**Product**
A wheeled humanoid reception robot, with a screen for a face and two arms for gestures. We sell it from our catalogue to clinics, hotels, libraries and showrooms, which have no technician on site. Their desks are often unstaffed, and visitors need greeting and guiding.

**What it must do**
- Touch screen of at least 10 inches, its middle 800 to 1,100 mm above the floor
- Face turns 40° each way and looks up 30° from level
- Arms point and wave; they carry nothing
- Finds its way on its own at 1 m/s, and stops within 0.5 m
- Crosses 8 mm door sills and climbs 1:12 ramps
- Runs 8 hours on a charge, at 40 W on average

**Limits**
- 450 mm wide, 500 mm deep and 1,200 mm tall, arms down
- 25 kg, so that two people can carry it upstairs

**Abuse and safety**
- A visitor leans on the head with 200 N: no damage
- A child pulls a hand with 50 N, any direction: no damage
- A stop button that works without software
- No finger traps at neck or shoulders; no driving down stairs
- ISO 13482

**Must fit**
- Our charging dock: 29.4 V, 4 A, two contacts 56 mm apart, 70 mm above the floor
- Our 5.5 x 2.1 mm charger plug

**Setting**
- Indoors, dry, 10 to 35 °C, hard floors and short carpet
- Battery exchanged on site with the body covers left on

**Business**
- 1,000 a year
- Works cost up to €3,500; tooling earned back in three years

**Our shop**
We machine, cut and bend metal, weld, print prototypes and assemble. Regular suppliers do plastics and rubber moulding, thermoforming, casting, forging, extrusion, gears, springs, plating, painting and circuit boards.

# The design

**What the brief loads**

Three cases size the robot. A 200 N lean on the top of the head, with the face tipped down, acts about 70 mm ahead of the neck: 14 N m. A 50 N pull at a hand, 0.28 m from the shoulder, is also 14 N m. And a robot a metre tall on a base under 450 mm wide has little to resist a push. So the heavy things go low, and the upper body is mostly aluminium and thin plastic. I work with 19 kg, or 186 N.

**Keeping the driven wheels on the floor**

Two driven wheels on a middle axis let the robot turn on the spot. One caster in front and one behind would be cheapest, but then the diagonals are weak: even with those two 175 mm from the axle, the support edge lies 106 mm from the axle's middle, against 127 mm with four corner casters. I take four.

Six wheels on a rigid chassis lose grip at a sill: when the front casters climb 8 mm, the middle rises over 4 mm and the tyres hang. So the driven wheels swing on arms, with about 6.7 mm of droop and 10 mm of bump.

Each spring gives 1.06 N/mm x 18 mm = 19 N. Through levers of 134 and 84 mm that is 30 N at the tyre; the wheel set's own weight adds about 23 N. The two tyres carry 106 N and the casters 80 N.

The pivot lies 84 mm ahead of the axle and 38 mm above the floor, so forward drive presses the tyres down. At a friction of 0.6 they push with 87 N forward and 50 N backward. The front casters carry about 55 N of the 80 N, by estimate; lifting their 50 mm wheels over 8 mm takes up to about 60 N.

Separate arms would leave sideways support to the casters: 80 N x 84.5 mm = 6.8 N m, or 7 N at the screen. A 25.4 x 9.5 mm bar ties the arms into one frame. The loaded tyre can then take all 106 N, which adds 14 N m, and rocking starts near 22 N.

**Hub motors, because the battery wants their space**

Gearmotors about 100 mm long, end to end behind the wheels, would leave some 75 mm between them even at 450 mm width. The 132 x 118 x 72 mm pack could not lie flat between them. Bought 5.5-inch hub motors leave the middle free. A 1:12 ramp with rolling drag needs about 19 N, or 0.7 N m a wheel; they give 1.5 N m continuously. At 164 rpm a 140 mm tyre runs at 1.2 m/s.

The dock's 29.4 V means seven lithium cells in series. Eight hours at 40 W is 320 Wh; 25.2 V x 15 Ah is 378 Wh.

**A metal spine inside a plastic skin**

Shells that carried the lean would pass it through their screwed seams at the narrow waist. Instead, a folded shoulder beam passes it down through two 20 x 20 mm profiles, an aluminium deck and six posts to a 3 mm steel chassis plate. The lean acts 106 mm ahead of the profiles: 21 N m over two sections of about 750 mm³ gives 14 MPa; 6063-T6 yields near 170 MPa.

At 1,000 a year, cut and bent sheet needs no tools of its own. Profiles are sawn and cross-drilled; those holes set the height of everything hung on them.

For the skin, thermoforming has cheaper tools, but every sheet needs trimming and glued-on fixings. Injection-moulded ABS brings bosses, seats and wells with it. It asks for even walls, mostly 2.2 to 2.8 mm, and drafted faces, so the body splits along a side seam and its coloured panels are separate. With the arms' light rings, that takes 21 moulds. The cost aim makes me save where I can: both halves of the neck cover come from one mould, and so do both shoulder hubs.

**One servo for four axes**

A raised arm needs about 0.6 kg x 9.81 x 0.15 m = 0.9 N m. The head needs at most 1.4 kg x 9.81 x 0.06 m = 0.8 N m, even if all of it lay in the glass. A 1 N m servo on the axis itself would leave the arm almost no reserve, and blocks the way for leads. One spur stage beside the axis solves both: 2.5:1 at shoulders and neck gives 2.3 N m, and 2:1 at the nod gives 1.9 N m. All four servos and brass pinions are alike, which serves the cost aim.

Visitors will force these joints. Each large gear therefore sits in a friction clutch that slips at 2.5 N m, and every stop lies beyond the clutch. Angle sensors on the arm shafts see a slip there.

- **Shoulder:** the 12 mm stainless shaft with its 6 mm bore sees 14 N m / 159 mm³ = 88 MPa; soft 303 yields near 190 MPa. The stop pin, 20 mm from the axis, takes 700 N, so it is hardened.
- **Nod:** the stop bar, 31 mm from the axis, takes 452 N. Shared by two cheeks with a 33.5 mm lever, that is 89 MPa in a 9.5 mm bar. If one cheek meets it first, it sees 179 MPa, so cold-drawn 303 must be specified.
- **Neck:** the hollow aluminium post, 25 over 20 mm, sees about 17 MPa, or 28 MPa with the lean 100 mm off the middle; 6061-T6 yields near 240 MPa.

Shafts, housings and posts are turned, and gears are turned and hobbed. Swing arms are milled from bar.

**Seeing, stopping and not pinching**

A scanner on top of the head would miss feet and low furniture. It sits instead in a 19 mm slot, 168 mm above the floor, and sees about 250°. A depth camera looks out of the chest, two sonars look back, and four sensors look down for stairs.

At full speed those four come too late: the front one sits only about 60 mm ahead of the casters' contact, but stopping takes at least 0.36 m. So the camera watches the floor too. It stands upright, which puts the longer side of its view, 87°, into the height. Its upper lens is 568 mm above the floor and sees it from 568 mm / tan 43.5° = 0.60 m ahead, and on past the 1.03 m that a gentle stop at 0.7 m/s² takes. If its picture fails, the wheels stop. Backward the robot only creeps onto its dock, at 0.1 m/s, over floor that the camera saw before the robot turned round.

The stop button drops the motor relay and the driver's enable line directly, and relays short the motor windings as a brake. A key switch opens that short, so a dead robot can be wheeled away.

The neck cover ends in a barrel about the nod axis, and the head closes round it with 1 to about 2 mm of room at every angle. The shoulder hubs run in the torso with 1.1 mm.

**Leads**

Power and signals rise along the spine. Four leads pass through the neck's 20 mm bore, gripped at its foot, with a loop in the head. Lamp leads pass through the shoulder shafts. Leads to the rear covers have enough slack to be plugged with the cover drawn off.

**Building and serving it**

Casters and swing frame go on the chassis plate, then posts and the deck with its spine, then computer and boards. The shoulder beam is built on the bench with servos, arms and neck post, and set on. Head and shells follow. The battery goes in last, on a hatch with four screws underneath.

**Check against the brief**

- **Screen:** met; 11.6 inches, its middle 941 mm high.
- **Face:** met; it turns 45° each way and looks up 34°. **Arms:** met; each swings from 20° back to 90° forward.
- **Speed:** met, 1.2 m/s. **Finding its way:** to be tested.
- **Stop:** missed by ordinary stops; at 0.7 m/s², 1 m/s takes 0.71 m. Full speed takes 0.36 m at 2 m/s², but the rear casters begin to lift below that rate. The larger base must allow over 1 m/s², with reaction time counted, and be tested.
- **Sills:** to be tested. Backward the tyres' 50 N falls short of the 60 N that the front casters can need, so the robot turns round and crosses forward. At 21 kg the front casters can need 74 N of the forward 87 N.
- **Ramp:** met for drive torque. With the drives off it creeps, because shorted windings don't lock. Each driven wheel needs a spring-applied brake that holds without power, with a hand release, but is too weak to throw the robot over if power fails at speed. Its room at the hub is still to be found.
- **Eight hours at 40 W:** met on capacity with a new pack, 378 Wh for 320 Wh; below 85% of that it must be replaced. The wheel brakes will draw current while released, so the 40 W must be measured with them.
- **Size:** met; about 403 x 436 x 1,050 mm.
- **Mass:** met under 25 kg, though a tally of pieces comes nearer 21 kg than 19 kg, so the first unit must be weighed. Ballast for the larger base takes it up to the 25 kg limit.
- **Lean:** to be tested. Spine, neck post and stop bar hold by the sums above; shoulder beam, screws and plastic have no sum here.
- **Hand pull:** missed. The shoulder shaft holds; the arm's bracket, screws and shells must still be worked out. But with the arm raised forward, 50 N x 0.79 m = 40 N m tips the robot, which withstands about 21 N m.
- **Stop button:** met by its wiring; the shorted windings' braking at full speed must be measured, and softened with resistors if it's too hard. **Finger gaps:** 1 to about 2 mm at barrel and hubs as drawn; these and the wider gap between arm and torso are to be tested. **Stairs:** to be tested; the camera sees the floor from 0.60 m ahead, and a stop from full speed takes at least 0.36 m, or 1.03 m at a gentle rate. Dark, shiny and sunlit floors belong in that test. **Carpet, temperature and ISO 13482:** to be tested. The standard also needs a risk assessment before release.
- **Dock and plug:** met; contacts 56 mm apart and 70 mm up, charging at 29.4 V and 4 A, socket 5.5 x 2.1 mm.
- **Battery exchange:** met with the covers on, but the robot must be raised or laid down. That takes two people, as carrying it does.
- **Cost and tooling:** not costed; common servos, shared mouldings and sheet without tools serve them. A costed parts list and mould prices must come first.

The main trade-off is the small footprint. A forward push at the screen starts it rocking near 8 N and tips it near 22 N, by estimate, and a 50 N pull on a raised hand tips it. So the base must grow towards 450 x 500 mm, with tyres and casters further out, ballast low down, and stiffer springs to keep its grip at sills. At 25 kg, the forward pull's 40 N m / 245 N asks for 163 mm from the centre of mass to the front support edge. Pulled back and up, the hand has a lever of about 0.92 m about the rear edge, and 46 N m / 245 N asks for 188 mm. Pulled across and up, 0.85 m about the far side's edge gives 42.5 N m and asks for 173 mm. None of these figures holds any reserve, so a layout and a pull test must show whether the limits on size and mass allow it.

The model that follows lacks the wheel brakes and the larger base. Both hold up its release, because people could be hurt without them.

design.py (build123d, millimetres) builds the pieces and their assembly, and ends with product, the parts list, where each made piece names the folder of its shop programs. Its other words: bodies: what moves as one, the first standing still; joins: how the copies of a body hold; joints: a tree, each at 0 in the pose drawn; stops: copies that meet at the end of a range; couples: gears, screws, belts and cables; rolls: how it runs on the floor; springs: their two ends; cables: drawn only; order: each copy with the way it comes from, and how far; show: about six seconds of the product at work; along: threaded on before the wire is fixed; yearly: how many are made in a year; spec: the ratings, loads, sizes and flows of such a product; drives: what moves each axis; tools: tool points with their payload. Part 1 of 4:

FILE: design.py
"""Wheeled reception robot: screen head on a two-axis neck, two swinging arms, hub-motor base."""

import functools
import math
from bisect import bisect
from itertools import accumulate

from build123d import *


# ---------------------------------------------------------------- axes
WHEEL_D, TYRE_W, TRACK, AXLE_Y = 140, 38, 267, 20
AXLE_Z = WHEEL_D / 2
CASTER_X, CASTER_REACH, CASTER_D, CASTER_TRAIL, CASTER_H = 84.5, 146, 50, 15, 65
NECK_Y = -20  # the shoulder, neck and nod axes lie in this plane
SHOULDER_Z, NOD_Z = 705, 872
FACE_Y, FACE_Z, FACE_LEAN = -68, 941.5, 9
SHOULDER_RANGE, TURN_RANGE, NOD_RANGE, SWING_RANGE = (-20, 90), (-45, 45), (-10, 25), (-4.5, 7)

# ---------------------------------------------------------------- skin
WALL, PANEL, SEAM, DRAFT, EDGE_DRAFT = 2.5, 2.3, 0.5, 1.5, 0.8
RECESS, SUNK, REAR_WALL = PANEL + 0.15, 4.7, 2.8  # depth of the seats that the panels lie in, and of their backs; wall of the rear skirt
SEAM_Y, SEAM_LEAN = 4, -0.03  # the side seam leans forward
# height, half width, depth in front of the seam, depth behind it, fullness in front, fullness behind
BODY = [
    (20, 202, 202, 236, 2.3, 2.55), (105, 196.5, 194, 228, 2.35, 2.4), (168, 184, 175, 211, 2.3, 2.25),
    (240, 157, 146, 180, 2.3, 2.15), (300, 127, 124, 147, 2.35, 2.15), (350, 109, 111, 125, 2.35, 2.15),
    (410, 103.5, 104, 111, 2.4, 2.2), (500, 107.5, 101, 101, 2.45, 2.3), (600, 120, 102, 100, 2.5, 2.4),
    (680, 133.5, 97, 99, 2.65, 2.5), (735, 140, 90, 93, 2.9, 2.5), (770, 132, 77, 82, 3.0, 2.5),
    (794, 107, 62, 67, 2.8, 2.4), (807, 64, 47, 49, 2.3, 2.2), (811, 42, 38, 38, 2.05, 2.05), (817, 29, 29, 29, 2, 2)]
RIM_Z0, RIM_Z1 = 16, 44
SLOT_Z0, SLOT_Z1, SLOT_END, SLOT_R, SLOT_SPLIT = 168, 187, -6, 8, 177  # base cover and front skirt meet in the slot's round end
BACK_SPLIT = 470  # rear skirt below, back shell above
NECK_D, HUB_D, HUB_ROOM = 68, 69, 1.1
# edges of the front panels, from the middle up the right side: points on the skin, or x and z where the edge is cut straight back
BAND_EDGE = [(0, -120, 334.5), (25, -118, 337), (45, -112, 343), (64.5, -101, 352), (77, -89, 362), (90, -70, 381),
             (98.5, -50, 409), (102, -37, 440), (105, -23, 480), (108, -6, 520), (110, 15, 560)]
CHEST_EDGE = [(0, -112, 409), (22, -110, 411.5), (41, -106, 419), (61, -98, 438), (76.5, -88, 467), (89, -77, 505), (101.5, -68, 553),
              (111.5, -63, 601), (121, -61, 648), (131, -60, 706), (135.5, -54, 735), (137.5, -39, 749), (138, -18, 754), (138, 15, 755)]
BIB_EDGE = [(0, 591.5), (25, 594), (44, 601), (57, 610), (71.5, 629), (84.5, 658), (97, 696), (107.5, 735), (117, 773), (124, 800), (132, 830)]
COLLAR_EDGE = [(0, 731), (18.5, 735), (33, 744), (45.5, 763), (52, 782), (56, 801), (60, 830)]
YOKE_EDGE = [(0, 712), (45, 716), (85, 732), (108, 756), (119, 781), (124, 800), (132, 830)]  # back
NAPE_EDGE = [(0, 772), (25, 774), (44, 781), (53, 792), (56, 803), (60, 830)]  # back
WINDOW_W, WINDOW_H, WINDOW_Y, WINDOW_Z, WINDOW_LEAN, WINDOW_T = 17, 74, -113.5, 541.5, 2.5, 1.5
GRILLE_Y, GRILLE_Z, GRILLE_LEAN, GRILLE_HOLES = -113, 668, -2.7, 38
GRILLE_RINGS = {19: 1.2, 22: 1.6, 25: 2, 28: 2}  # radius of each ring, and diameter of its holes

# arm: height, front edge, back edge, bulge outward, bulge inward, fullness
ARM_X = 158  # plane of its lengthwise seam
ARM = [(438, -104, -104, 0, 0, 2.1), (448, -135, -70, 16, 13, 2.1), (475, -155, -36, 27, 23, 2.2), (515, -148, -11, 31, 25, 2.3),
       (560, -114, 5, 28, 24, 2.3), (620, -85, 17, 25, 23, 2.3), (680, -73, 23, 21, 20, 2.3), (722, -66, 20, 17.5, 17.5, 2.3),
       (745, -50, 5, 11.5, 13, 2.2), (754, -22, -22, 0, 0, 2.1)]
ARM_WALL, BOSS_FLOOR = 2.2, 1.5  # the outer shell's bosses are cored down to this floor, so they leave no sink mark
ELBOW_LINE = [(-130, 575), (-114, 557), (-101, 550), (-85, 551), (-68, 551), (-46, 541), (-28, 522), (-10, 495)]
RING_AT, RING_A, RING_B, RING_W, RING_TILT, RING_GAP = (-93, 498), 49, 36, 4, 35, (100, 3)  # the gap: angle, width
RING_T, RING_FLOOR, RING_LEDGE, RING_WEBS, RING_WEB_W = 2.2, 1.8, 0.7, 12, 4  # the ring lies in a groove; ledges and webs of its floor carry the oval inside it

# head: a quarter of the face's outline, and the shell's rows of depth behind the face and size against the rim
FACE = [(158.5, 0), (156.3, 34), (149, 61.5), (135.3, 81), (121, 93), (102, 100.5), (55, 104.8), (0, 106.3)]
HEAD_RIM, HEAD_FRAME_T, GLASS_T = 4.2, 5, 2
GLASS_SEAT, PANE_ROOM, TAPE_T = 0.5, 1.2, 0.8  # the seat beyond the face's outline, the room round glass and display, the tape under the glass
HEAD = [(4, 1), (22, 0.995), (42, 0.975), (61, 0.92), (78, 0.8), (90, 0.62), (97, 0.38), (100, 0.12)]
CAP = [(57, 0), (53, 13), (40, 23), (20, 27), (0, 28)]  # microphone cap, likewise
CAP_Y, CAP_BOTTOM, CAP_ROWS = -4, 1017, [(1000, 1.05), (1025, 0.995), (1040, 0.945), (1046, 0.87), (1048.5, 0.72), (1049.5, 0.45)]

# ---------------------------------------------------------------- stock and fastenings
THIN_T, THICK_T = 2.28, 3.04  # 13 and 11 gauge sheet, bent at a radius of one thickness
CLEAR = {2.5: 2.9, 3: 3.4, 4: 4.5, 5: 5.5, 6: 6.6}  # ISO 273 clearance holes
CLINCH_HOLE = {4: 5.4, 5: 6.4}  # for self-clinching nuts
PILOT, PILOT_DEPTH, BOSS_D, CUP_FLOOR = 2.3, 9, 6, 2.2  # for 2.9 tapping screws
TALL_BOSS_D, TALL_BOSS_CORE = 7.5, 4.5  # a tall boss is cored out from its hidden foot

# ---------------------------------------------------------------- base
PLATE_Z = 22
PLATE_TOP = PLATE_Z + THICK_T
PLATE_INSET, FLANGE_INSET, STRIP_INSET = 12, 26, (4.5, 10.5)
RIM_SCREWS = [(s * x, y) for s in (1, -1) for x, y in ((22, -177), (180, 20), (22, 218))]
WHEEL_SLOT, FLOOR_WAY, DRIVER_ACCESS = (47, 128), (0, 183), 6
DROP_SENSORS, DROP_SENSOR_L, NUT_ROOM = [(160, -80), (-160, -80), (0, -172), (0, 212)], 24, 26  # they look down, outside the casters
SEAT_SPAN, SEAT_W, SEAT_FOOT, SEAT_TURN, SEAT_SCREW, CASTER_HOLES, CASTER_PLATE_T, CASTER_SWEEP, CASTER_NOTCH = 92, 42, 20, 30, 59, 30, 2, 44.5, 56
SWING_X, SWING_W, PIVOT_Y, PIVOT_Z, SPRING_Y, TAIL_Z, TAIL_T = 95, 20, -64, 38, 70, 43, 9
CROSS_BEAM, CROSS_Z, CROSS_SCREWS, CROSS_THREAD = (25.4, 9.525), 59, 13, 12  # it ties the swing arms together, so both tyres brace the robot against a push from the side
AXLE_D, AXLE_FLATS, CLAMP_SCREWS, CAP_T, CLAMP_GAP = 14, 12, 28, 4.76, 0.2
PIN_D, BUSH_D, BUSH_FLANGE, PIVOT_BOSS, PIVOT_SCREWS, PIVOT_FOOT = 8, 10, 1, 9, 24, 34
PIVOT_PLAY, CLIP_PLAY = 0.7, 0.4  # end play of the arm between the bent bracket's ears, and of the clip beyond them
PIVOT_HALF = SWING_W / 2 + BUSH_FLANGE + PIVOT_PLAY / 2
GUIDE_D, GUIDE_STOP, BUFFER_D, BUFFER_H = 9, 76.5, 15, 7
SPRING_WIRE, SPRING_D, SPRING_COILS, SPRING_FREE, SPRING_FITTED = 1.5, 20, 7.5, 68, 50
BATTERY, STRAP_W, STRAP_SCREWS = (132, 118, 72), 40, (20, 146)
BATTERY_STEP, BATTERY_SOCKET = (34, 30, 28), (49, 44)  # the socket looks up from a step in a rear corner, so the plugged pack passes the hatch
TRAY, TRAY_WALL_L, TRAY_SCREWS = (124, 164), 84, (90, 146)  # the tray is a hatch: the battery comes out from below
PAD, PAD_R, PAD_T, PAD_FITTED = (100, 34), 4, 5, 3.5
BATTERY_Z, TRAY_Z = PLATE_Z, PLATE_Z - THIN_T
DECK_Z, POST_D = 131, 12.7
DECK_TOP = DECK_Z + THICK_T
DECK_POSTS = [(76.5, -37), (-76.5, -37), (70, 87), (-70, 87), (0, -98), (0, 160)]
DECK_HALF, DECK_FRONT, DECK_BACK, DECK_WAYS, WAY_D = 106, -163, 186, [(78, 42), (-78, 42), (40, 132)], 24
DECK_FLANGE = (124, 40)
COVER_SCREWS = [(92, -45), (-92, -45), (45, -104), (-45, -104)]
LIDAR_Y, LIDAR_BASE, LIDAR_HEAD, LIDAR_HOLES, LIDAR_TOP = -137, 48, 43, 32, SLOT_Z1 - 4  # the slot's ceiling passes over it when the front goes on
DRIVER, DRIVER_Y, DRIVER_HOLES, TERMINAL_D = (126, 78, 27), -47, (114, 56), 7

# ---------------------------------------------------------------- spine
PROFILE, SPINE_X, SPINE_Y, BEAM_Z = 20, 40, 16, 762
SPINE_FRONT, SPINE_BACK, SPINE_SIDE = SPINE_Y - PROFILE / 2, SPINE_Y + PROFILE / 2, SPINE_X + PROFILE / 2
FOOT_H, FOOT_REACH, FOOT_SIDE_Z, FOOT_SCREWS = 108, 112, (203, 231), [(40, 98), (-40, 98)]
SPINE_Z = DECK_TOP + THIN_T
BOARD_PLATE, BOARD_PLATE_Z, BOARD_PLATE_SCREWS = (132, 254), 373, (256, 470)
LOOM_WAY, LOOM_WAY_R, LOOM_WAY_Z = (52, 40), 10, 470
POWER_BOARD, POWER_Z, MOTION_BOARD, MOTION_Z, BOARD_HOLE_IN, BOARD_T, STANDOFF_H = (124, 120), 324, (90, 56), 418, 4, 1.6, 10
COMPUTER, COMPUTER_Z, COMPUTER_HOLES = (100, 96, 26), 350, 110
CAMERA, CAMERA_HOLES, BRACKET_Y, BRACKET_H, BRACKET_SIDE = (24, 22, 90), 45, -85, 68, 24
WEB_X, BEAM_FRONT, BEAM_BACK = 80, -78, 35
BEAM_TOP = BEAM_Z + THICK_T

# ---------------------------------------------------------------- drives
SERVO, SERVO_AXIS, SERVO_EARS, SERVO_EAR_T, HORN, HORN_PCD = (40, 20, 38), 10, (48, 10), 4, 15, 14  # standard servo case; HORN: face above the plate
NUT_PLATE = (7, 18)  # one behind each of a servo's ears
MODULE, PINION_TEETH, GEAR_TEETH, NOD_TEETH, PINION_W, GEAR_W, BACKLASH = 1, 24, 60, 48, 8, 7, 0.08
CENTRES, NOD_CENTRES = MODULE * (PINION_TEETH + GEAR_TEETH) / 2, MODULE * (PINION_TEETH + NOD_TEETH) / 2
GEAR_BACK = HORN + PINION_W - 0.5  # from the plate to the far face of a gear
# Each gear sits in a slip clutch that gives at SLIP_TORQUE (N m). At shoulders and nod two disc springs in a row press it with 515 N, at the neck three nested ones with 330 N.
LINING_T, CLUTCH_FLAT, GEAR_PLAY, SLIP_TORQUE, NESTED = 1, 1, 0.02, 2.5, 3
CLUTCH = dict(shaft=12, plate=30, flats=1, spring=(25, 12.2, 0.7), fitted=1.15, nut=(21, 7.6))
NECK_CLUTCH = dict(shaft=25, plate=40, flats=2, spring=(39.6, 25.5, 0.5), fitted=0.7, nut=(38, 10.5))
SHOULDER_BEARING, NECK_BEARING, NOD_BEARING, BEARING_FLANGE = (12, 24, 6), (25, 37, 7), (10, 22, 6), (25, 1.5)  # 6901, 6805, F6900 and its flange
SHOULDER_HOUSING = dict(body=50, length=46, screw=4, pcd=41, angles=(90, 145))  # its screws fit one way round only
NECK_HOUSING = dict(body=44, length=38, screw=3, pcd=51, angles=(65, 115), flange=58, crown=10)  # the lugs of its crown are the neck's stops
HOUSING_FLANGE, RING_PRESS, PIN_PRESS = 7, 0.01, 0.02  # outer rings are pressed into M7 bores, inner rings slide on; the stop pins' holes are reamed under size
HUB_X, HUB_T, HUB_DEPTH, ARM_PCD, ARM_BOLT_ANGLES = 145, 2.5, 19, 24, (45, 145)
ARM_BRACKET, ARM_BRACKET_Z = (44, 16), (596, 736)  # the channel in each arm: width and depth; bottom and top
# Stops: diameter in the slot, and radius from the axis. Each meets the end of its slot OVERTRAVEL degrees beyond the range.
STOPS, OVERTRAVEL = {"shoulder": (6, 20), "nod": (7, 31)}, 3
STOP_L, STOP_PLATE_D, STOP_PIN_DEPTH = 28, 54, 12.5  # at the shoulder
NECK_PIN, NECK_PIN_Z, LUG_H = (5, 12), 44, 8  # it stands out from the neck post, between the housing's lugs
STOP_BAR_D, STOP_BAR_HOLE, STOP_BAR_LEAN = 9.525, 9.6, 33  # the nod's stop bar stands behind the upright by this angle
SHAFT_BORE, SHAFT_MOUTH, SHAFT_COLLAR, SHAFT_FLANGE, SHAFT_END, THREAD_END = 6, 7, 15, (31, 8), -37, -25
SENSOR, SENSOR_EAR_T, SENSOR_LEAD, SENSOR_FLAT = (30, 7), 2, 28, 1  # the arm's angle sensor: diameter and height; the radius at which its lead leaves
SENSOR_EAR_ANGLE, SENSOR_THREAD = 45, 7
POST_BORE, POST_PILOT, POST_COLLAR, POST_FLANGE, POST_FLANGE_T, POST_TOP, POST_END, POST_THREAD_END = 20, 23, 36, 44, 14, 846, -39.5, -26
LOOM_D, LOOM_PITCH = 3.5, 8  # four leads go up the neck
YOKE_HALF, YOKE_L, YOKE_R, YOKE_SCREWS = 30, 50, 8, (24, 24)
NOD_AXLE_D, NOD_THREAD_END, TOMMY_D, TOMMY_AT = 14, 49.5, 4, -45
CHEEK_X, CHEEK_BACK, NOD_SERVO_LEAN = 62, 88, 37.5
NECK_WALL, NECK_BOTTOM, NECK_CLOSER = 2.2, 799, (18, 37)
NECK_SCREW_Z = POST_TOP - 6
BARREL_R, BARREL_W, BARREL_EDGE, BARREL_WINDOW, BARREL_ROOM = 43, 70, 3, (61, 8.5), 1  # the neck cover ends in a barrel about the nod axis; its side windows: diameter, rise

# ---------------------------------------------------------------- head, in its own frame: x across, y back from the glass, z up the face
DISPLAY, ACTIVE = (263, 157, 3.5), (256, 144)
CARRIER_Y, CARRIER, CARRIER_SCREWS, SHELL_SCREWS, SHELL_BOSS_Y = 12, (220, 158), (144, 172), (196, 168), 26
CHEEK_SCREWS = [(80, -66), (80, -12)]
MAINBOARD, MAINBOARD_Z, MAINBOARD_HOLES = (110, 64), 38, (102, 56)
FACE_CAMERA_Z, LENS_HOLE, MIC_BOARD = 90, 8.2, (44, 20)
FACE_WINDOW, FACE_WINDOW_R = (ACTIVE[0] + 2, ACTIVE[1] + 2), 6
DISPLAY_PAD, DISPLAY_PAD_R = (100, 5), 1
TAIL_AT, TOUCH_TAIL, TAIL_SLOT = (34, 86), (20, 1.6, 11), (24, 3.6)  # the touch sensor's tail: x and z; width, thickness and length; its way through tape and frame
GUARD_T, GUARD_ROOF, GUARD_REACH, GUARD_FOOT = 2.2, 18, 48, (-106.8, -102)  # the walls under the chin: how far back roof and sides reach; the sides' lower edge, front and back

# ---------------------------------------------------------------- where the shells are screwed: x, z
CHEST_SCREWS = [(s * x, z) for s in (1, -1) for x, z in ((38, 452), (78, 572), (107, 672))]
BIB_SCREWS = [(0, 612), (70, 735), (-70, 735)]
COLLAR_SCREWS = [(20, 753), (-20, 753)]
BAND_SCREWS = [(30, 356), (-30, 356)]
YOKE_PANEL_SCREWS = [(0, 740), (78, 757), (-78, 757)]
BRACKET_SCREWS = [(s * 21, WINDOW_Z + t * 27) for s in (1, -1) for t in (1, -1)]
BEAM_SCREWS = [(18, 716), (-18, 716)]  # a driver reaches them under the neck's nut
SKIRT_SCREWS = [(66, 181), (-66, 181)]
SPEAKER_Y, SPEAKER, SPEAKER_RIM, SPEAKER_HOLES = -95, 66, 60, 53
DUCT_BORE, DUCT_D, GASKET_T, GASKET_FITTED = 61.4, 64.6, 2, 1.4  # a duct of the chest shell seals the cone's front from its back
SPEAKER_SCREWS = [(s * SPEAKER_HOLES / 2, GRILLE_Z + t * SPEAKER_HOLES / 2) for s in (1, -1) for t in (1, -1)]
# on the back: x, the y of the frame's face, z
REAR_SKIRT_SCREWS = [(s * x, y, z) for s in (1, -1) for x, y, z in ((50, DECK_BACK, 152), (57, SPINE_BACK + THIN_T, 450))]
BACK_SHELL_SCREWS = [(s * x, y, z) for s in (1, -1) for x, y, z in ((57, SPINE_BACK + THIN_T, 490), (63, BEAM_BACK, 700))]
# flat recesses on the back: x, y of the floor, z, width, height
DOCK, SERVICE, STOP_SEAT = (0, 225, 70, 96, 30), (0, 142, 272, 72, 30), (0, 79, 655, 44, 44)
SONARS = [(s * 100, 195, 100, 26, 26) for s in (1, -1)]
KEY_SEAT, KEY_BODY, KEY_HOLE = (0, 204, 154, 30, 30), (30, 30, 44), 18  # the free-wheel switch stands in the deck's flange; its barrel looks through the skirt
DOCK_X, CONTACT_D, SWITCH_X, JACK_X, PANEL_HOLE, SONAR_D = 28, 20, -16, 18, 16, 16
ARM_CLOSER, ARM_PEGS, PEG_D = (-22, 562), [(-116, 539), (-31, 507)], 3  # y, z of the screw that closes an arm, and of its pegs
HUB_SCREWS, WELL_SCREWS = [(NECK_Y, SHOULDER_Z + s * 27) for s in (1, -1)], [(NECK_Y + s * 7.5, 605) for s in (1, -1)]  # these clamp the arm's bracket between its shells
BOSS_MOUTH, WELL_MOUTH = 9, 17  # the outer shell's bosses are long, so their core pins are stepped: depth of the wide part
LAMP_X, LAMP_BOARD, LAMP_SCREWS = 164, (88, 62), 44


# ================================================================ sculpted forms
def seam_y(z):
    return SEAM_Y + SEAM_LEAN * z


def fair(rows, steps, tips=False):
    """A cubic spline through the rows, as a function of 0 to 1. With tips, the first column stands still at both ends, which rounds them."""
    knots, last = [0, *accumulate(steps)], len(steps)
    columns = []
    for c, values in enumerate(zip(*rows)):
        rates, slopes = [(b - a) / h for a, b, h in zip(values, values[1:], steps)], [0.0] * (last + 1)
        for _ in range(40):
            for k in range(1, last):
                p, q = steps[k - 1], steps[k]
                slopes[k] = (3 * (q * rates[k - 1] + p * rates[k]) - q * slopes[k - 1] - p * slopes[k + 1]) / (2 * (p + q))
            if c or not tips:
                slopes[0], slopes[last] = (3 * rates[0] - slopes[1]) / 2, (3 * rates[-1] - slopes[last - 1]) / 2
        columns.append((values, slopes))

    def row(u):
        k = min(max(bisect(knots, u * knots[-1]) - 1, 0), last - 1)
        h = steps[k]
        t = (u * knots[-1] - knots[k]) / h
        return [(1 + 2 * t) * (1 - t) ** 2 * v[k] + t * (1 - t) ** 2 * h * s[k] + t * t * (3 - 2 * t) * v[k + 1] + t * t * (t - 1) * h * s[k + 1] for v, s in columns]

    return row


def half_body(row, inset, place, count, first=0.0):
    """One side of a body, lofted through arches. row(u) gives height, both edges, bulge and fullness; the skin is moved in by inset,
    leans away from the seam by the draft, and starts 1 behind the seam. place turns across, bulge and height into a point."""
    def spot(u, turn):
        z, a, b, bulge, n = row(u)
        reach = (abs(math.cos(turn)) ** n + abs(math.sin(turn)) ** n) ** (-1 / n)
        return Vector((a + b) / 2 + (b - a) / 2 * reach * math.cos(turn), bulge * reach * math.sin(turn), z), reach * math.sin(turn)

    arches = []
    for i in range(count):
        u, points = first + (1 - 2 * first) * i / (count - 1), []
        for turn in (math.pi * k / 20 for k in range(21)):
            p, share = spot(u, turn)
            normal = (spot(u, turn + 1e-4)[0] - spot(u, turn - 1e-4)[0]).cross((spot(u + 1e-4, turn)[0] - spot(u - 1e-4, turn)[0]) * 1e4).normalized()
            points.append(p - normal * (inset + math.tan(math.radians(DRAFT)) * p.Y * (1 - share) ** 2))
        level = sum(p.Z for p in points) / len(points) if i in (0, count - 1) else None
        points = [place(p.X, p.Y - 1, level or p.Z) for p in points]
        arches.append(Wire([Edge.make_spline(points, parameters=list(range(21))), Edge.make_line(points[-1], points[0])]))
    return Solid.make_loft(arches)


body_row = fair(BODY, [math.hypot(b[0] - a[0], b[1] - a[1]) ** 0.7 for a, b in zip(BODY, BODY[1:])])
arm_row = fair(ARM, [math.hypot(b[0] - a[0], max(abs(b[1] - a[1]), abs(b[2] - a[2]))) for a, b in zip(ARM, ARM[1:])], tips=True)
FRONT, BACK, OUTER, INNER = -1, 1, 1, -1


@functools.cache
def torso(side, inset=0.0):
    """The front or back of the body, from under the rim to the neck."""
    def row(u):
        z, half, front, back, n_front, n_back = body_row(u)
        return (z, -half, half, front + 1, n_front) if side == FRONT else (z, -half, half, back + 1, n_back)

    return half_body(row, inset, lambda x, bulge, z: (x, seam_y(z) + side * bulge, z), 46)


@functools.cache
def arm(side, inset=0.0):
    """The outer or inner half of the arm at +x."""
    def row(u):
        z, front, back, outer, inner, n = arm_row(u)
        return z, front, back, (outer if side == OUTER else inner) * 1.04, n

    return half_body(row, inset, lambda y, bulge, z: (ARM_X + side * bulge, y, z), 38, first=0.003)


def on_skin(side, x, z, depth=0):
    """The point that lies depth behind the front or back skin, to a whole millimetre."""
    low, high = 0.0, 1.0
    for _ in range(20):
        low, high = ((low + high) / 2, high) if body_row((low + high) / 2)[0] < z else (low, (low + high) / 2)
    _, half, front, back, n_front, n_back = body_row(low)
    bulge, n = (front, n_front) if side == FRONT else (back, n_back)
    return x, round(seam_y(z) + side * (bulge * max(1 - (abs(x) / half) ** n, 0) ** (1 / n) - depth)), z


def half_width(z):
    return min((body_row(k / 800) for k in range(801)), key=lambda row: abs(row[0] - z))[1]


def moved_out(points, grow, closed=True):
    """Plane points that run anticlockwise, each moved outward by grow, or by its own number of a list."""
    out = []
    for k, p in enumerate(points):
        before, after = (points[k - 1], points[(k + 1) % len(points)]) if closed else (points[max(k - 1, 0)], points[min(k + 1, len(points) - 1)])
        way = sum((v.normalized() for v in (Vector(p) - Vector(before), Vector(after) - Vector(p)) if v.length), Vector()).normalized()
        step = grow[k] if isinstance(grow, list) else grow
        out.append((p[0] + step * way.Y, p[1] - step * way.X))
    return out


def all_round(quarter, grow=0.0):
    half = [*quarter, *((-x, y) for x, y in quarter[-2::-1])]
    return moved_out([*half, *((x, -y) for x, y in half[-2:0:-1])], grow)


def hoop(points):
    return Wire([Edge.make_spline(points, periodic=True)])


def face_line(y, grow):
    """The face's outline in the head's frame."""
    return hoop([(x, y, z) for x, z in all_round(FACE, grow)])


def base_line(z, inset):
    """The outline of the base, level at z."""
    _, half, front, back, n_front, n_back = min((body_row(k / 800) for k in range(100)), key=lambda row: abs(row[0] - RIM_Z1))
    points = []
    for turn in (math.pi * k / 16 for k in range(32)):
        bulge, n = (back, n_back) if math.sin(turn) > 0 else (front, n_front)
        reach = (abs(math.cos(turn)) ** n + abs(math.sin(turn)) ** n) ** (-1 / n)
        points.append((half * reach * math.cos(turn), seam_y(RIM_Z1) + bulge * reach * math.sin(turn)))
    return hoop([(x, y, z) for x, y in moved_out(points, -inset)])


def pillow(ring, rows, inset, place):
    """A dome lofted through ever smaller copies of one outline; rows give height and size."""
    size = max(x for x, _ in ring)
    row, hoops = fair(rows, [math.hypot(b[0] - a[0], size * (b[1] - a[1])) for a, b in zip(rows, rows[1:])]), []
    spacing = [0, *accumulate(math.dist(a, b) for a, b in zip(ring, ring[1:] + ring[:1]))]
    for i in range(19):
        (h, s), (h2, s2), points = row(i / 18), row(i / 18 + 1e-4), []
        for (x, y), (out_x, out_y) in zip(ring, moved_out(ring, 1)):
            normal = Vector(y - out_y, out_x - x).cross(Vector(x * (s2 - s), y * (s2 - s), h2 - h) * 1e4).normalized()
            points.append(Vector(x * s, y * s, h) - normal * inset)
        level = sum(p.Z for p in points) / len(points) if i in (0, 18) else None
        hoops.append(Wire([Edge.make_spline([place(p.X, p.Y, level or p.Z) for p in points], periodic=True, parameters=spacing)]))
    return Solid.make_loft(hoops)


@functools.cache
def skull(inset=0.0):
    return pillow(all_round(FACE, HEAD_RIM), HEAD, inset, lambda x, z, y: (x, y, z))


@functools.cache
def crown(inset=0.0):
    return pillow(all_round(CAP), CAP_ROWS, inset, lambda x, y, z: (x, CAP_Y + y, z))


def block(x0, x1, y0, y1, z0, z1):
    return Solid.make_box(x1 - x0, y1 - y0, z1 - z0, Plane((x0, y0, z0)))


def rod(a, b, d, d_end=None):
    """A round bar from a to b, tapered if d_end is given."""
    plane, length = Plane(a, z_dir=Vector(b) - Vector(a)), math.dist(a, b)
    return Solid.make_cylinder(d / 2, length, plane) if d_end is None else Solid.make_cone(d / 2, d_end / 2, length, plane)


def boss(at, way, length=60, d=BOSS_D):
    """A drafted post from its end face into the wall."""
    return rod(at, tuple(Vector(at) + Vector(way) * length), d, d + 0.02 * length)


def cored(at, way, depth, d=PILOT):
    """A hole that a drafted core pin leaves."""
    return rod(tuple(Vector(at) - Vector(way)), tuple(Vector(at) + Vector(way) * depth), d + 0.02, d - 0.02 * depth)


def boss_cores(ends, foot, grow=0.0):
    """Hollows in tall bosses that point backward, from y = foot to just short of their screw holes."""
    return [rod((x, foot, z), (x, y - PILOT_DEPTH - 1.5 + grow, z), TALL_BOSS_CORE + 0.6 + 2 * grow, TALL_BOSS_CORE + 2 * grow) for x, y, z in ends]


def seam_side(side, z0=0, z1=900, gap=SEAM / 2):
    """All that lies in front of the side seam or behind it, between two heights."""
    corners = [(seam_y(z0) + side * gap, z0), (side * 300, z0), (side * 300, z1), (seam_y(z1) + side * gap, z1)]
    return Solid.extrude(Face(Wire.make_polygon([(-300, y, z) for y, z in corners])), (600, 0, 0))


def u_line(edge, grow, y, spread=1.0):
    points = [*((-x, z) for x, z in edge[:0:-1]), *edge]
    spacing = [0, *accumulate(math.dist(a, b) for a, b in zip(points, points[1:]))]
    line = Edge.make_spline([(x * spread, y, z) for x, z in moved_out(points, grow, closed=False)], parameters=spacing)
    corners = [line @ 1, ((line @ 1).X, y, 860), ((line @ 0).X, y, 860), line @ 0]
    return Wire([line, *Wire.make_polygon(corners, close=False).edges()])


def inside_of(edge, grow=0.0, side=FRONT, widens=1):
    """All that lies inside a panel's U-shaped edge. It widens (or narrows, -1) under the skin by the draft;
    an edge of skin points is cut along rays that fan out from behind, square to the flanks."""
    if len(edge[0]) == 2:
        skin, slope = [on_skin(side, x, z)[1] for x, z in [*edge[:0:-1], *edge]], widens * side * math.tan(math.radians(EDGE_DRAFT))
        return Solid.make_loft([u_line(edge, [grow + slope * (at - y) for at in skin], y) for y in (side * 140, side * -40)], ruled=True)
    apex, reference = 100, -70
    flat = [(x * (apex - reference) / (apex - y), z) for x, y, z in edge]
    return Solid.make_loft([u_line(flat, grow, y, (apex - y) / (apex - reference)) for y in (-220, 20)], ruled=True)


def pocket(side, x, y, z, w, h, grow=0.0, depth=75):
    """A drafted recess with a flat floor at y and round ends, open to the front or back; grow gives its wall."""
    def line(at, more):
        size = (w + 2 * more, h + 2 * more)
        plane = Plane((x, at, z), x_dir=(1, 0, 0), z_dir=(0, -1, 0))
        if w == h:
            return Wire.make_circle(size[0] / 2, plane)
        flat = Wire.make_rect(*size)
        return plane * flat.fillet_2d(min(size) / 2 - 0.5, flat.vertices())

    return Solid.make_loft([line(y - side * grow, grow), line(y + side * depth, grow + depth * 0.0175)], ruled=True)


def panel_ends(side, screws):
    return [on_skin(side, x, z, 13) for x, z in screws]


def cups(side, screws, grow=0.0):
    """Sockets for the bosses of a panel."""
    return [pocket(side, *end, BOSS_D + 0.6, BOSS_D + 0.6, grow, 30) for end in panel_ends(side, screws)]


def bores(side, ends, d, start, stop):
    """Holes along y, measured outward from each end."""
    return [rod((x, y + side * start, z), (x, y + side * stop, z), d) for x, y, z in ends]


def wells(screws, grow=0.0):
    """Deep recesses for the heads of the screws in the back."""
    return [pocket(BACK, x, y + WALL, z, 9.5, 9.5, grow) for x, y, z in screws]


def neck_way(grow=0.0):
    return rod((0, NECK_Y, 785), (0, NECK_Y, 830), NECK_D + 2 + 2 * grow)


def hub_ways(grow=0.0):
    return [rod((s * 110, NECK_Y, SHOULDER_Z), (s * 150, NECK_Y, SHOULDER_Z), HUB_D + 2 * HUB_ROOM + 2 * grow) for s in (1, -1)]


def ring_band(grow, x0=ARM_X + 2):
    """The light ring's outline, drawn out across the arm."""
    plane = RING_PLANE.offset(x0 - ARM_X)
    outer, inner = (Wire.make_ellipse(RING_A + d, RING_B + d, plane) for d in (RING_W / 2 + grow, -RING_W / 2 - grow))
    return Solid.extrude(Face(outer, [inner]), (40, 0, 0))


def ring_spoke(angle, width):
    return RING_PLANE.location * Rot(0, 0, angle) * block(20, 60, -width / 2, width / 2, 0, 50)


def polar(d, count, first=0):
    return [(d / 2 * math.cos(math.radians(first + 360 * k / count)), d / 2 * math.sin(math.radians(first + 360 * k / count))) for k in range(count)]


def paired(d, angles):
    """Points on a circle, at each angle to both sides of the x axis."""
    return [polar(d, 1, s * angle)[0] for angle in angles for s in (1, -1)]


def corners(w, h):
    return [(s * w / 2, t * h / 2) for s in (1, -1) for t in (1, -1)]


RING_PLANE = Plane((ARM_X, *RING_AT), x_dir=(0, math.cos(math.radians(RING_TILT)), math.sin(math.radians(RING_TILT))), z_dir=(1, 0, 0))
HEAD_AT = Pos(0, FACE_Y, FACE_Z) * Rot(-FACE_LEAN, 0, 0)
WINDOW_PLANE = Plane(Pos(0, WINDOW_Y, WINDOW_Z) * Rot(90 + WINDOW_LEAN, 0, 0))
GRILLE_PLANE = Plane(Pos(0, GRILLE_Y, GRILLE_Z) * Rot(90 + GRILLE_LEAN, 0, 0))
_, NOD_BACK, NOD_UP = (HEAD_AT.inverse() * Pos(0, NECK_Y, NOD_Z)).position  # the nod axis in the head's frame
ARM_BOLTS, BRACKET_X = paired(ARM_PCD, ARM_BOLT_ANGLES), HUB_X + ARM_WALL  # the screws in a shoulder shaft's flange; the face of the arm's bracket that it bears on
CASTERS = [Pos(s * CASTER_X, AXLE_Y + t * CASTER_REACH) * Rot(0, 0, -s * t * SEAT_TURN) for t in (-1, 1) for s in (1, -1)]
LAMP_SPOTS = [tuple(RING_PLANE.from_local_coords((s * LAMP_SCREWS / 2, 0)))[1:] for s in (1, -1)]


# ================================================================ mouldings of the body
def make_rim():
    def band(*levels):
        return Solid.make_loft([base_line(z, inset) for z, inset in levels], ruled=True)

    flange_top = PLATE_TOP + WALL
    with BuildPart() as above:
        add(band((flange_top, 3.2), (RIM_Z1 + 1, 3)))
        add([boss((x, y, PLATE_TOP + 10), (0, 0, -1), 9) for x, y in RIM_SCREWS], mode=Mode.SUBTRACT)
    with BuildPart() as rim:
        add(band((RIM_Z0, -0.3), (RIM_Z1, 0)))
        add([above.part, band((RIM_Z0 - 1, 2.6), (PLATE_TOP, 2.8))], mode=Mode.SUBTRACT)
        add(band((RIM_Z0, FLANGE_INSET), (RIM_Z1, FLANGE_INSET)), mode=Mode.SUBTRACT)
        with BuildSketch(Plane.XY.offset(RIM_Z0)):  # the flange gives way to the casters, their seats and the nuts of the drop sensors
            with Locations(*CASTERS):
                Circle(CASTER_SWEEP + 0.5)
                RectangleRounded(SEAT_SPAN + 2 * (THIN_T + SEAT_FOOT + 1), SEAT_W + 2, 2)
            with Locations(*DROP_SENSORS):
                Circle(NUT_ROOM / 2)
        extrude(amount=RIM_Z1 - RIM_Z0, mode=Mode.SUBTRACT)
        add([cored((x, y, PLATE_TOP), (0, 0, 1), 8) for x, y in RIM_SCREWS], mode=Mode.SUBTRACT)
    return rim.part


def cover_wells(grow=0.0):
    return [rod((x, y, DECK_TOP + WALL - grow), (x, y, SLOT_Z0 + 2), 9.5 + 2 * grow, 10.7 + 2 * grow) for x, y in COVER_SCREWS]


def slot_floor(grow=0.0):
    """The scanner slot and all above it."""
    with BuildPart() as slot:
        with BuildSketch(Plane.YZ) as side:
            Polygon((-260, SLOT_Z0 - grow), (SLOT_END + grow, SLOT_Z0 - grow), (SLOT_END + grow, 250), (-260, 250), align=None)
            fillet(side.vertices().group_by(Axis.X)[-1].sort_by(Axis.Y)[0], SLOT_R + grow)
        extrude(amount=260, both=True)
    return slot.part


def make_base_cover():
    """The front of the base; its top is the floor of the scanner slot."""
    with BuildPart() as room:
        add(torso(FRONT, WALL))
        add(slot_floor(WALL), mode=Mode.SUBTRACT)
        add(cover_wells(WALL), mode=Mode.SUBTRACT)
    with BuildPart() as cover:
        add(torso(FRONT))
        add(seam_side(FRONT, RIM_Z1 + 0.2, SLOT_SPLIT - SEAM / 2), mode=Mode.INTERSECT)
        add(slot_floor(), mode=Mode.SUBTRACT)
        add(room.part, mode=Mode.SUBTRACT)
        add(cover_wells(), mode=Mode.SUBTRACT)
        add([rod((x, y, DECK_Z), (x, y, SLOT_Z0), CLEAR[4]) for x, y in COVER_SCREWS], mode=Mode.SUBTRACT)
        with BuildSketch(Plane((0, LIDAR_Y, SLOT_Z0))):
            RectangleRounded(LIDAR_BASE + 2, LIDAR_BASE + 2, 12)
        extrude(amount=-2 * WALL, mode=Mode.SUBTRACT)
    return cover.part


def slot_room(grow=0.0):
    """The scanner slot and all below it; its ceiling has draft."""
    with BuildPart() as slot:
        with BuildSketch(Plane.YZ) as side:
            Polygon((-260, 0), (SLOT_END + grow, 0), (SLOT_END + grow, SLOT_Z1 - 1.2 + grow), (-260, SLOT_Z1 + 1.2 + grow), align=None)
            fillet(side.vertices().group_by(Axis.X)[-1].sort_by(Axis.Y)[-1], SLOT_R + grow)
        extrude(amount=260, both=True)
    return slot.part


def ledge_zone(grow=0.0):
    return block(-46 - grow, 46 + grow, -200, 0, 300, 368 + grow)


def make_front_skirt():
    """From the slot's ceiling up to the black band, with a ledge that reaches behind the band."""
    with BuildPart() as ledge:
        add(ledge_zone(0.5))
        add(inside_of(BAND_EDGE, 3), mode=Mode.INTERSECT)
        add(torso(FRONT, SUNK), mode=Mode.SUBTRACT)
    with BuildPart() as room:
        add(torso(FRONT, WALL))
        add(slot_room(WALL), mode=Mode.SUBTRACT)
        add(ledge.part, mode=Mode.SUBTRACT)
        add(cups(FRONT, BAND_SCREWS, CUP_FLOOR), mode=Mode.SUBTRACT)
    with BuildPart() as band:
        add(inside_of(BAND_EDGE, SEAM / 2))
        add(torso(FRONT, WALL + 0.15) & ledge_zone(), mode=Mode.SUBTRACT)
    with BuildPart() as skirt:
        add(torso(FRONT))
        add(seam_side(FRONT, SLOT_SPLIT + SEAM / 2, 600), mode=Mode.INTERSECT)
        for cutter in (slot_room(), band.part, room.part):
            add(cutter, mode=Mode.SUBTRACT)
        add([boss((x, SPINE_FRONT, z), (0, -1, 0), 20) - slot_room(WALL / 2) for x, z in SKIRT_SCREWS])
        add([cored((x, SPINE_FRONT, z), (0, -1, 0), PILOT_DEPTH) for x, z in SKIRT_SCREWS], mode=Mode.SUBTRACT)
        add(cups(FRONT, BAND_SCREWS), mode=Mode.SUBTRACT)
        add(bores(FRONT, panel_ends(FRONT, BAND_SCREWS), CLEAR[3], -4, 1), mode=Mode.SUBTRACT)
    return skirt.part


FRONT_PANEL_SCREWS = CHEST_SCREWS + BIB_SCREWS + COLLAR_SCREWS
FRAME_BOSSES = [(x, y, z) for y, screws in ((BRACKET_Y, BRACKET_SCREWS), (BEAM_FRONT, BEAM_SCREWS)) for x, z in screws]
SPEAKER_BOSSES, CHEST_FRONT = [(x, SPEAKER_Y, z) for x, z in SPEAKER_SCREWS], -120
DUCT_END = (0, SPEAKER_Y - GASKET_FITTED, GRILLE_Z)


def make_chest_shell():
    """Shows as the black band; its sunk middle carries the three front panels, the speaker and the screws to the frame."""
    with BuildPart() as room:
        add(torso(FRONT, WALL))
        add(inside_of(CHEST_EDGE, 2.5) - torso(FRONT, SUNK), mode=Mode.SUBTRACT)
        add(cups(FRONT, FRONT_PANEL_SCREWS, CUP_FLOOR), mode=Mode.SUBTRACT)
        add([boss(end, (0, -1, 0)) for end in SPEAKER_BOSSES + panel_ends(FRONT, BAND_SCREWS)] + [boss(end, (0, -1, 0), d=TALL_BOSS_D) for end in FRAME_BOSSES], mode=Mode.SUBTRACT)
        add(boss(DUCT_END, (0, -1, 0), 30, DUCT_D), mode=Mode.SUBTRACT)
    with BuildPart() as shell:
        add(torso(FRONT))
        add(seam_side(FRONT, 300), mode=Mode.INTERSECT)
        add(inside_of(BAND_EDGE, -SEAM / 2), mode=Mode.INTERSECT)
        add(inside_of(CHEST_EDGE, SEAM / 2) - torso(FRONT, RECESS), mode=Mode.SUBTRACT)
        add(room.part, mode=Mode.SUBTRACT)
        add([neck_way(), *hub_ways(), *cups(FRONT, FRONT_PANEL_SCREWS)], mode=Mode.SUBTRACT)
        add(bores(FRONT, panel_ends(FRONT, FRONT_PANEL_SCREWS), CLEAR[3], -4, 1), mode=Mode.SUBTRACT)
        add([cored(end, (0, -1, 0), PILOT_DEPTH) for end in FRAME_BOSSES + panel_ends(FRONT, BAND_SCREWS)], mode=Mode.SUBTRACT)
        add([cored((x, y, z), (0, -1, 0), y - on_skin(FRONT, x, z, SUNK)[1]) for x, y, z in SPEAKER_BOSSES], mode=Mode.SUBTRACT)
        add(boss_cores(FRAME_BOSSES, CHEST_FRONT), mode=Mode.SUBTRACT)
        add(cored(DUCT_END, (0, -1, 0), 30, DUCT_BORE), mode=Mode.SUBTRACT)
        with BuildSketch(Plane.XZ.offset(95)):
            with Locations((0, WINDOW_Z)):
                RectangleRounded(CAMERA[0] + 3, CAMERA[2] + 3, 5)
        extrude(amount=30, mode=Mode.SUBTRACT)
    return shell.part


GASKET_BORE = SPEAKER_RIM + 0.4


def make_speaker_gasket():
    """Drawn as cut; the duct squeezes it to GASKET_FITTED, by 30%."""
    with BuildPart() as gasket:
        with BuildSketch():
            Circle(SPEAKER / 2)
            Circle(GASKET_BORE / 2, mode=Mode.SUBTRACT)
        extrude(amount=GASKET_T)
    return gasket.part


def panel(side, outer, inner, screws):
    """A piece of the skin between two U-shaped edges, with bosses behind it."""
    ends = panel_ends(side, screws)
    with BuildPart() as room:
        add(torso(side, PANEL))
        add([boss(end, (0, side, 0), 20) for end in ends], mode=Mode.SUBTRACT)
    with BuildPart() as piece:
        add(torso(side))
        add(seam_side(side, 380), mode=Mode.INTERSECT)
        add(inside_of(outer, -SEAM / 2, side, -1), mode=Mode.INTERSECT)
        add(inside_of(inner, SEAM / 2, side) if inner else neck_way(), mode=Mode.SUBTRACT)
        add(room.part, mode=Mode.SUBTRACT)
        add([cored(end, (0, side, 0), 9.5) for end in ends], mode=Mode.SUBTRACT)
    return piece.part


def make_chest_panel():
    with BuildPart() as chest:
        add(panel(FRONT, CHEST_EDGE, BIB_EDGE, CHEST_SCREWS))
        with BuildSketch(WINDOW_PLANE.offset(-1.2)):  # frame behind the window
            SlotOverall(WINDOW_H + 4, WINDOW_W + 4, rotation=90)
        extrude(amount=-2.3)
        with BuildSketch(WINDOW_PLANE.offset(-WINDOW_T)):
            SlotOverall(WINDOW_H + 0.4, WINDOW_W + 0.4, rotation=90)
        extrude(amount=6, mode=Mode.SUBTRACT)
        with BuildSketch(WINDOW_PLANE):
            SlotOverall(WINDOW_H - 3, WINDOW_W - 3, rotation=90)
        extrude(amount=-6, mode=Mode.SUBTRACT)
    return chest.part


def make_camera_window():
    with BuildPart() as window:
        with BuildSketch():
            SlotOverall(WINDOW_H, WINDOW_W, rotation=90)
        extrude(amount=WINDOW_T)
    return window.part


def grille_band(grow, back, front):
    """The flat ring that the grille's holes lie in."""
    ring = Face(Wire.make_circle(max(GRILLE_RINGS) + 1.5 + grow), [Wire.make_circle(min(GRILLE_RINGS) - 1.5 - grow)])
    return GRILLE_PLANE.offset(back).location * Solid.extrude(ring, (0, 0, front - back))


def make_bib_panel():
    with BuildPart() as bib:
        add(panel(FRONT, BIB_EDGE, COLLAR_EDGE, BIB_SCREWS))
        add(grille_band(0.1, -2.2, -0.1))
        add(grille_band(0, 0, 3), mode=Mode.SUBTRACT)
        with BuildSketch(Plane((0, GRILLE_Y + 8, GRILLE_Z), x_dir=(1, 0, 0), z_dir=(0, -1, 0))):
            for radius, d in GRILLE_RINGS.items():
                with PolarLocations(radius, GRILLE_HOLES):
                    Circle(d / 2)
        extrude(amount=20, mode=Mode.SUBTRACT)
    return bib.part


def make_collar():
    return panel(FRONT, COLLAR_EDGE, None, COLLAR_SCREWS)


def make_back_yoke():
    return panel(BACK, YOKE_EDGE, NAPE_EDGE, YOKE_PANEL_SCREWS)


def seam_ribs(heights):
    """Ribs inside the back's flanks; their tongues reach over the seam and line the front shells up."""
    ribs, tongues = [], []
    for z in heights:
        half, y = half_width(z), seam_y(z)
        for s in (1, -1):
            ends = [Wire.make_rect(30 + 2 * more, 1.5 + 2 * more, Plane((s * (half + 6), y + back, z), x_dir=(1, 0, 0), z_dir=(0, 1, 0))) for back, more in ((-2, 0), (98, 0.9))]
            ribs.append(Solid.make_loft(ends, ruled=True))
            tongues.append(block(*sorted((s * (half - 8.5), s * (half - 3.4))), y - 2.7, y + 0.8, z - 0.7, z + 0.7))
    return ribs, tongues


def vents(z, count):
    return [block(-30, 30, 40, 200, z + 7 * k, z + 7 * k + 2.5) for k in range(count)]


def skirt_pockets(grow=0.0):
    return [pocket(BACK, *seat, grow) for seat in (DOCK, SERVICE, KEY_SEAT, *SONARS)] + wells(REAR_SKIRT_SCREWS, grow)


def make_rear_skirt():
    ribs, tongues = seam_ribs((75, 135, 380, 430))
    with BuildPart() as room:
        add(torso(BACK, REAR_WALL))
        add(skirt_pockets(WALL) + ribs, mode=Mode.SUBTRACT)
    with BuildPart() as skirt:
        add(torso(BACK))
        add(seam_side(BACK, RIM_Z1 + 0.2, BACK_SPLIT - SEAM / 2), mode=Mode.INTERSECT)
        add(room.part, mode=Mode.SUBTRACT)
        add(skirt_pockets() + vents(372, 6), mode=Mode.SUBTRACT)
        add(tongues)
        add(bores(BACK, REAR_SKIRT_SCREWS, CLEAR[4], -1, 4), mode=Mode.SUBTRACT)
        add(bores(BACK, [(s * DOCK_X, *DOCK[1:3]) for s in (1, -1)], CLEAR[4], -4, 1), mode=Mode.SUBTRACT)
        add(bores(BACK, [seat[:3] for seat in SONARS], SONAR_D + 0.2, -4, 1), mode=Mode.SUBTRACT)
        add(bores(BACK, [KEY_SEAT[:3]], KEY_HOLE, -4, 1), mode=Mode.SUBTRACT)
        for x, d in ((SWITCH_X, PANEL_HOLE + 0.2), (JACK_X, 8.2)):
            add(bores(BACK, [(x, *SERVICE[1:3])], d, -4, 1), mode=Mode.SUBTRACT)
    return skirt.part

def yoke_seat(grow, depth):
    return inside_of(YOKE_EDGE, grow, BACK, -1) - inside_of(NAPE_EDGE, -grow, BACK) - torso(BACK, depth)


def back_pockets(grow=0.0):
    return [pocket(BACK, *STOP_SEAT, grow), *wells(BACK_SHELL_SCREWS, grow), *cups(BACK, YOKE_PANEL_SCREWS, grow * CUP_FLOOR / WALL)]


def make_back_shell():
    ribs, tongues = seam_ribs((545, 620))
    with BuildPart() as room:
        add(torso(BACK, WALL))
        add(yoke_seat(2.5, SUNK), mode=Mode.SUBTRACT)
        add(back_pockets(WALL) + ribs, mode=Mode.SUBTRACT)
    with BuildPart() as shell:
        add(torso(BACK))
        add(seam_side(BACK, BACK_SPLIT + SEAM / 2), mode=Mode.INTERSECT)
        add(yoke_seat(SEAM / 2, RECESS), mode=Mode.SUBTRACT)
        add(room.part, mode=Mode.SUBTRACT)
        add([neck_way(), *hub_ways(), *back_pockets(), *vents(560, 5)], mode=Mode.SUBTRACT)
        add(tongues)
        add(bores(BACK, BACK_SHELL_SCREWS, CLEAR[4], -1, 4), mode=Mode.SUBTRACT)
        add(bores(BACK, panel_ends(BACK, YOKE_PANEL_SCREWS), CLEAR[3], -4, 1), mode=Mode.SUBTRACT)
        add(bores(BACK, [STOP_SEAT[:3]], PANEL_HOLE + 0.2, -4, 1), mode=Mode.SUBTRACT)
    return shell.part


# ================================================================ mouldings of the arms; the left one is at +x
def arm_side(side, gap=0.05):
    return block(*sorted((ARM_X + side * gap, ARM_X + side * 60)), -200, 60, 400, 800)


def elbow_groove(side):
    """The seam that crosses the arm above the light ring."""
    edges = [Edge.make_spline([(ARM_X - 50, y, z) for y, z in moved_out(ELBOW_LINE, grow, closed=False)]) for grow in (0.6, -0.6)]
    strip = Face(Wire([*edges, *(Edge.make_line(edges[0] @ end, edges[1] @ end) for end in (0, 1))]))
    return Solid.extrude(strip, (100, 0, 0)) - arm(side, 0.7)


def seat_and_core(at, way, d, seat, depth):
    """A straight seat for a peg, and the drafted hole that cores the boss out behind it."""
    return rod(tuple(Vector(at) - Vector(way)), tuple(Vector(at) + Vector(way) * seat), d) + cored(at, way, depth, d - 0.1)


def hub_seat(grow=0.0):
    return rod((120, NECK_Y, SHOULDER_Z), (HUB_X + grow, NECK_Y, SHOULDER_Z), HUB_D + 2 + 2 * grow, HUB_D + 1 + 2 * grow)


ARM_WELLS = [(ARM_X - 0.05, *ARM_CLOSER), *((BRACKET_X, y, z) for y, z in WELL_SCREWS)]  # where the floor of each bears


def arm_wells(grow=0.0):
    return [rod((x - CUP_FLOOR + grow, y, z), (ARM_X - 32, y, z), 6.5 + 2 * grow, 7.5 + 2 * grow) for x, y, z in ARM_WELLS]


@functools.cache
def make_left_inner_arm():
    with BuildPart() as room:
        add(arm(INNER, ARM_WALL))
        add(hub_seat(ARM_WALL), mode=Mode.SUBTRACT)
        add([boss((ARM_X - 0.05, y, z), (-1, 0, 0), 30, 4) for y, z in ARM_PEGS] + arm_wells(CUP_FLOOR), mode=Mode.SUBTRACT)
    with BuildPart() as shell:
        add(arm(INNER))
        add(arm_side(INNER), mode=Mode.INTERSECT)
        for cutter in (room.part, hub_seat(), elbow_groove(INNER), arm_wells()):
            add(cutter, mode=Mode.SUBTRACT)
        add([rod((ARM_X - 1, y, z), (ARM_X + 2.8, y, z), PEG_D - 0.25) for y, z in ARM_PEGS])  # pegs, which line the outer shell up
        add([rod((x - 4, y, z), (x + 1, y, z), CLEAR[3]) for x, y, z in ARM_WELLS + [(BRACKET_X, *spot) for spot in HUB_SCREWS]], mode=Mode.SUBTRACT)
        add(rod((HUB_X - 1, NECK_Y, SHOULDER_Z), (HUB_X + 4, NECK_Y, SHOULDER_Z), SHAFT_FLANGE[0] + 0.4), mode=Mode.SUBTRACT)
    return shell.part


def ring_groove(grow=0.0):
    return ring_band(0.1 + grow) - arm(OUTER, RING_T + 0.1 + grow)


@functools.cache
def make_left_outer_arm():
    seat, lamp, reach = BRACKET_X + THICK_T, LAMP_X + BOARD_T, 35
    beyond_wall = block(ARM_X + 5, 220, -60, 20, 590, 745) - arm(OUTER, ARM_WALL / 2)
    beyond_floor = block(ARM_X + 5, 220, -130, 20, 470, 745) - arm(OUTER, BOSS_FLOOR)
    with BuildPart() as room:
        add(arm(OUTER, ARM_WALL))
        add(ring_groove(RING_FLOOR), mode=Mode.SUBTRACT)
        add([boss((ARM_X + 0.05, y, z), (1, 0, 0), reach) for y, z in (*ARM_PEGS, ARM_CLOSER)] + [boss((lamp, y, z), (1, 0, 0), reach) for y, z in LAMP_SPOTS], mode=Mode.SUBTRACT)
    with BuildPart() as light_ways:
        add(ring_band(-RING_LEDGE))
        add([ring_spoke(RING_GAP[0] + 360 * k / RING_WEBS, RING_WEB_W) for k in range(RING_WEBS)], mode=Mode.SUBTRACT)
    with BuildPart() as core_pins:
        for x, spots, mouth in ((seat, HUB_SCREWS, BOSS_MOUTH), (seat, WELL_SCREWS, WELL_MOUTH), (ARM_X, [ARM_CLOSER], BOSS_MOUTH), (lamp, LAMP_SPOTS, BOSS_MOUTH)):
            add([cored((x, y, z), (1, 0, 0), mouth, CLEAR[3]) + cored((x + mouth, y, z), (1, 0, 0), reach - mouth) for y, z in spots])
        add([seat_and_core((ARM_X, y, z), (1, 0, 0), PEG_D, 3.2, reach) for y, z in ARM_PEGS])
        add(beyond_floor, mode=Mode.SUBTRACT)
    with BuildPart() as shell:
        add(arm(OUTER))
        add(arm_side(OUTER), mode=Mode.INTERSECT)
        for cutter in (room.part, elbow_groove(OUTER), ring_groove() - ring_spoke(*RING_GAP), light_ways.part):
            add(cutter, mode=Mode.SUBTRACT)
        add([boss((seat, y, z), (1, 0, 0), 40) - beyond_wall for y, z in HUB_SCREWS + WELL_SCREWS])
        add(core_pins.part, mode=Mode.SUBTRACT)
    return shell.part


@functools.cache
def make_left_light_ring():
    """It is bonded into the groove of the outer shell, flush with the skin."""
    with BuildPart() as ring:
        add(ring_band(0))
        add(ring_spoke(RING_GAP[0], RING_GAP[1] + 0.2), mode=Mode.SUBTRACT)
        add(arm(OUTER), mode=Mode.INTERSECT)
        add(arm(OUTER, RING_T), mode=Mode.SUBTRACT)
    return ring.part


def make_right_inner_arm():
    return mirror(make_left_inner_arm(), about=Plane.YZ)


def make_right_outer_arm():
    return mirror(make_left_outer_arm(), about=Plane.YZ)


def make_right_light_ring():
    return mirror(make_left_light_ring(), about=Plane.YZ)


def make_shoulder_hub():
    """The dark cup that closes the gap between arm and torso; z points to the torso."""
    eye = SHAFT_FLANGE[0] / 2 + 0.2
    with BuildPart() as hub:
        with BuildSketch(Plane.XZ):
            Polygon((eye, 0), (HUB_D / 2 - 0.3, 0), (HUB_D / 2, HUB_DEPTH), (HUB_D / 2 - 2, HUB_DEPTH), (HUB_D / 2 - 2.4, HUB_T), (eye, HUB_T), align=None)
        revolve(axis=Axis.Z)
        with Locations(*((z - SHOULDER_Z, 0) for _, z in HUB_SCREWS)):
            Cylinder(CLEAR[3] / 2, 3 * HUB_T, mode=Mode.SUBTRACT)
    return hub.part


# ================================================================ mouldings of neck and head
def neck_form(inset):
    """The neck, and the barrel that fills the head's notch at every angle of nod; the barrel's sides have draft toward the front."""
    half, draft = BARREL_W / 2 - inset, 2 * BARREL_R * math.tan(math.radians(1))
    with BuildPart() as form:
        with BuildSketch():
            Polygon(*mirrored([(half - draft, -2 * BARREL_R), (half + draft, 2 * BARREL_R)]), align=None)
        extrude(amount=2 * BARREL_R, both=True)
        Cylinder(BARREL_R - inset, 2 * BARREL_W, rotation=(-90, 90, 0), mode=Mode.INTERSECT)
        fillet(form.edges().filter_by(GeomType.LINE, reverse=True), BARREL_EDGE - inset)
        Cylinder(NECK_D / 2 - inset, NOD_Z - NECK_BOTTOM + inset, align=(Align.CENTER, Align.CENTER, Align.MAX))
    return form.part


NECK_WELLS = [(0, -POST_FLANGE / 2 - NECK_WALL, NECK_SCREW_Z - NOD_Z), (NECK_CLOSER[0], -NECK_WALL - 0.05, NECK_CLOSER[1])]  # to the post, and to the other half


def neck_wells(grow=0.0):
    return [pocket(FRONT, *floor, 6.5, 6.5, grow, 35) for floor in NECK_WELLS]


def barrel_ways():
    """A window in each side, for axle, gear and stop bar, and the loom's way out of the top."""
    window, rise = BARREL_WINDOW
    return [*(rod((s * YOKE_HALF, 0, rise), (s * BARREL_W, 0, rise), window) for s in (1, -1)), rod((0, 0, BARREL_R - 8), (0, 0, BARREL_R + 4), POST_BORE + 2)]


def make_neck_cover():
    """The front half, about the nod axis; the back half is the same piece."""
    closer = (-NECK_CLOSER[0], 0, NECK_CLOSER[1])
    with BuildPart() as room:
        add(neck_form(NECK_WALL))
        add([*neck_wells(NECK_WALL), boss(closer, (0, -1, 0), 30)], mode=Mode.SUBTRACT)
    with BuildPart() as cover:
        add(neck_form(0))
        add(block(-50, 50, -50, -0.05, -90, 50), mode=Mode.INTERSECT)
        add(Pos(0, -NECK_D / 2, NECK_BOTTOM - NOD_Z + 0.05) * Rot(EDGE_DRAFT, 0, 0) * block(-50, 50, -2, 50, -5, 0), mode=Mode.SUBTRACT)
        add(room.part, mode=Mode.SUBTRACT)
        add(barrel_ways() + neck_wells(), mode=Mode.SUBTRACT)
        add(bores(FRONT, NECK_WELLS, CLEAR[3], -3, 1) + [cored(closer, (0, -1, 0), 13)], mode=Mode.SUBTRACT)
    return cover.part


SHELL_BOSSES = [(x, SHELL_BOSS_Y, z) for x, z in corners(*SHELL_SCREWS)]
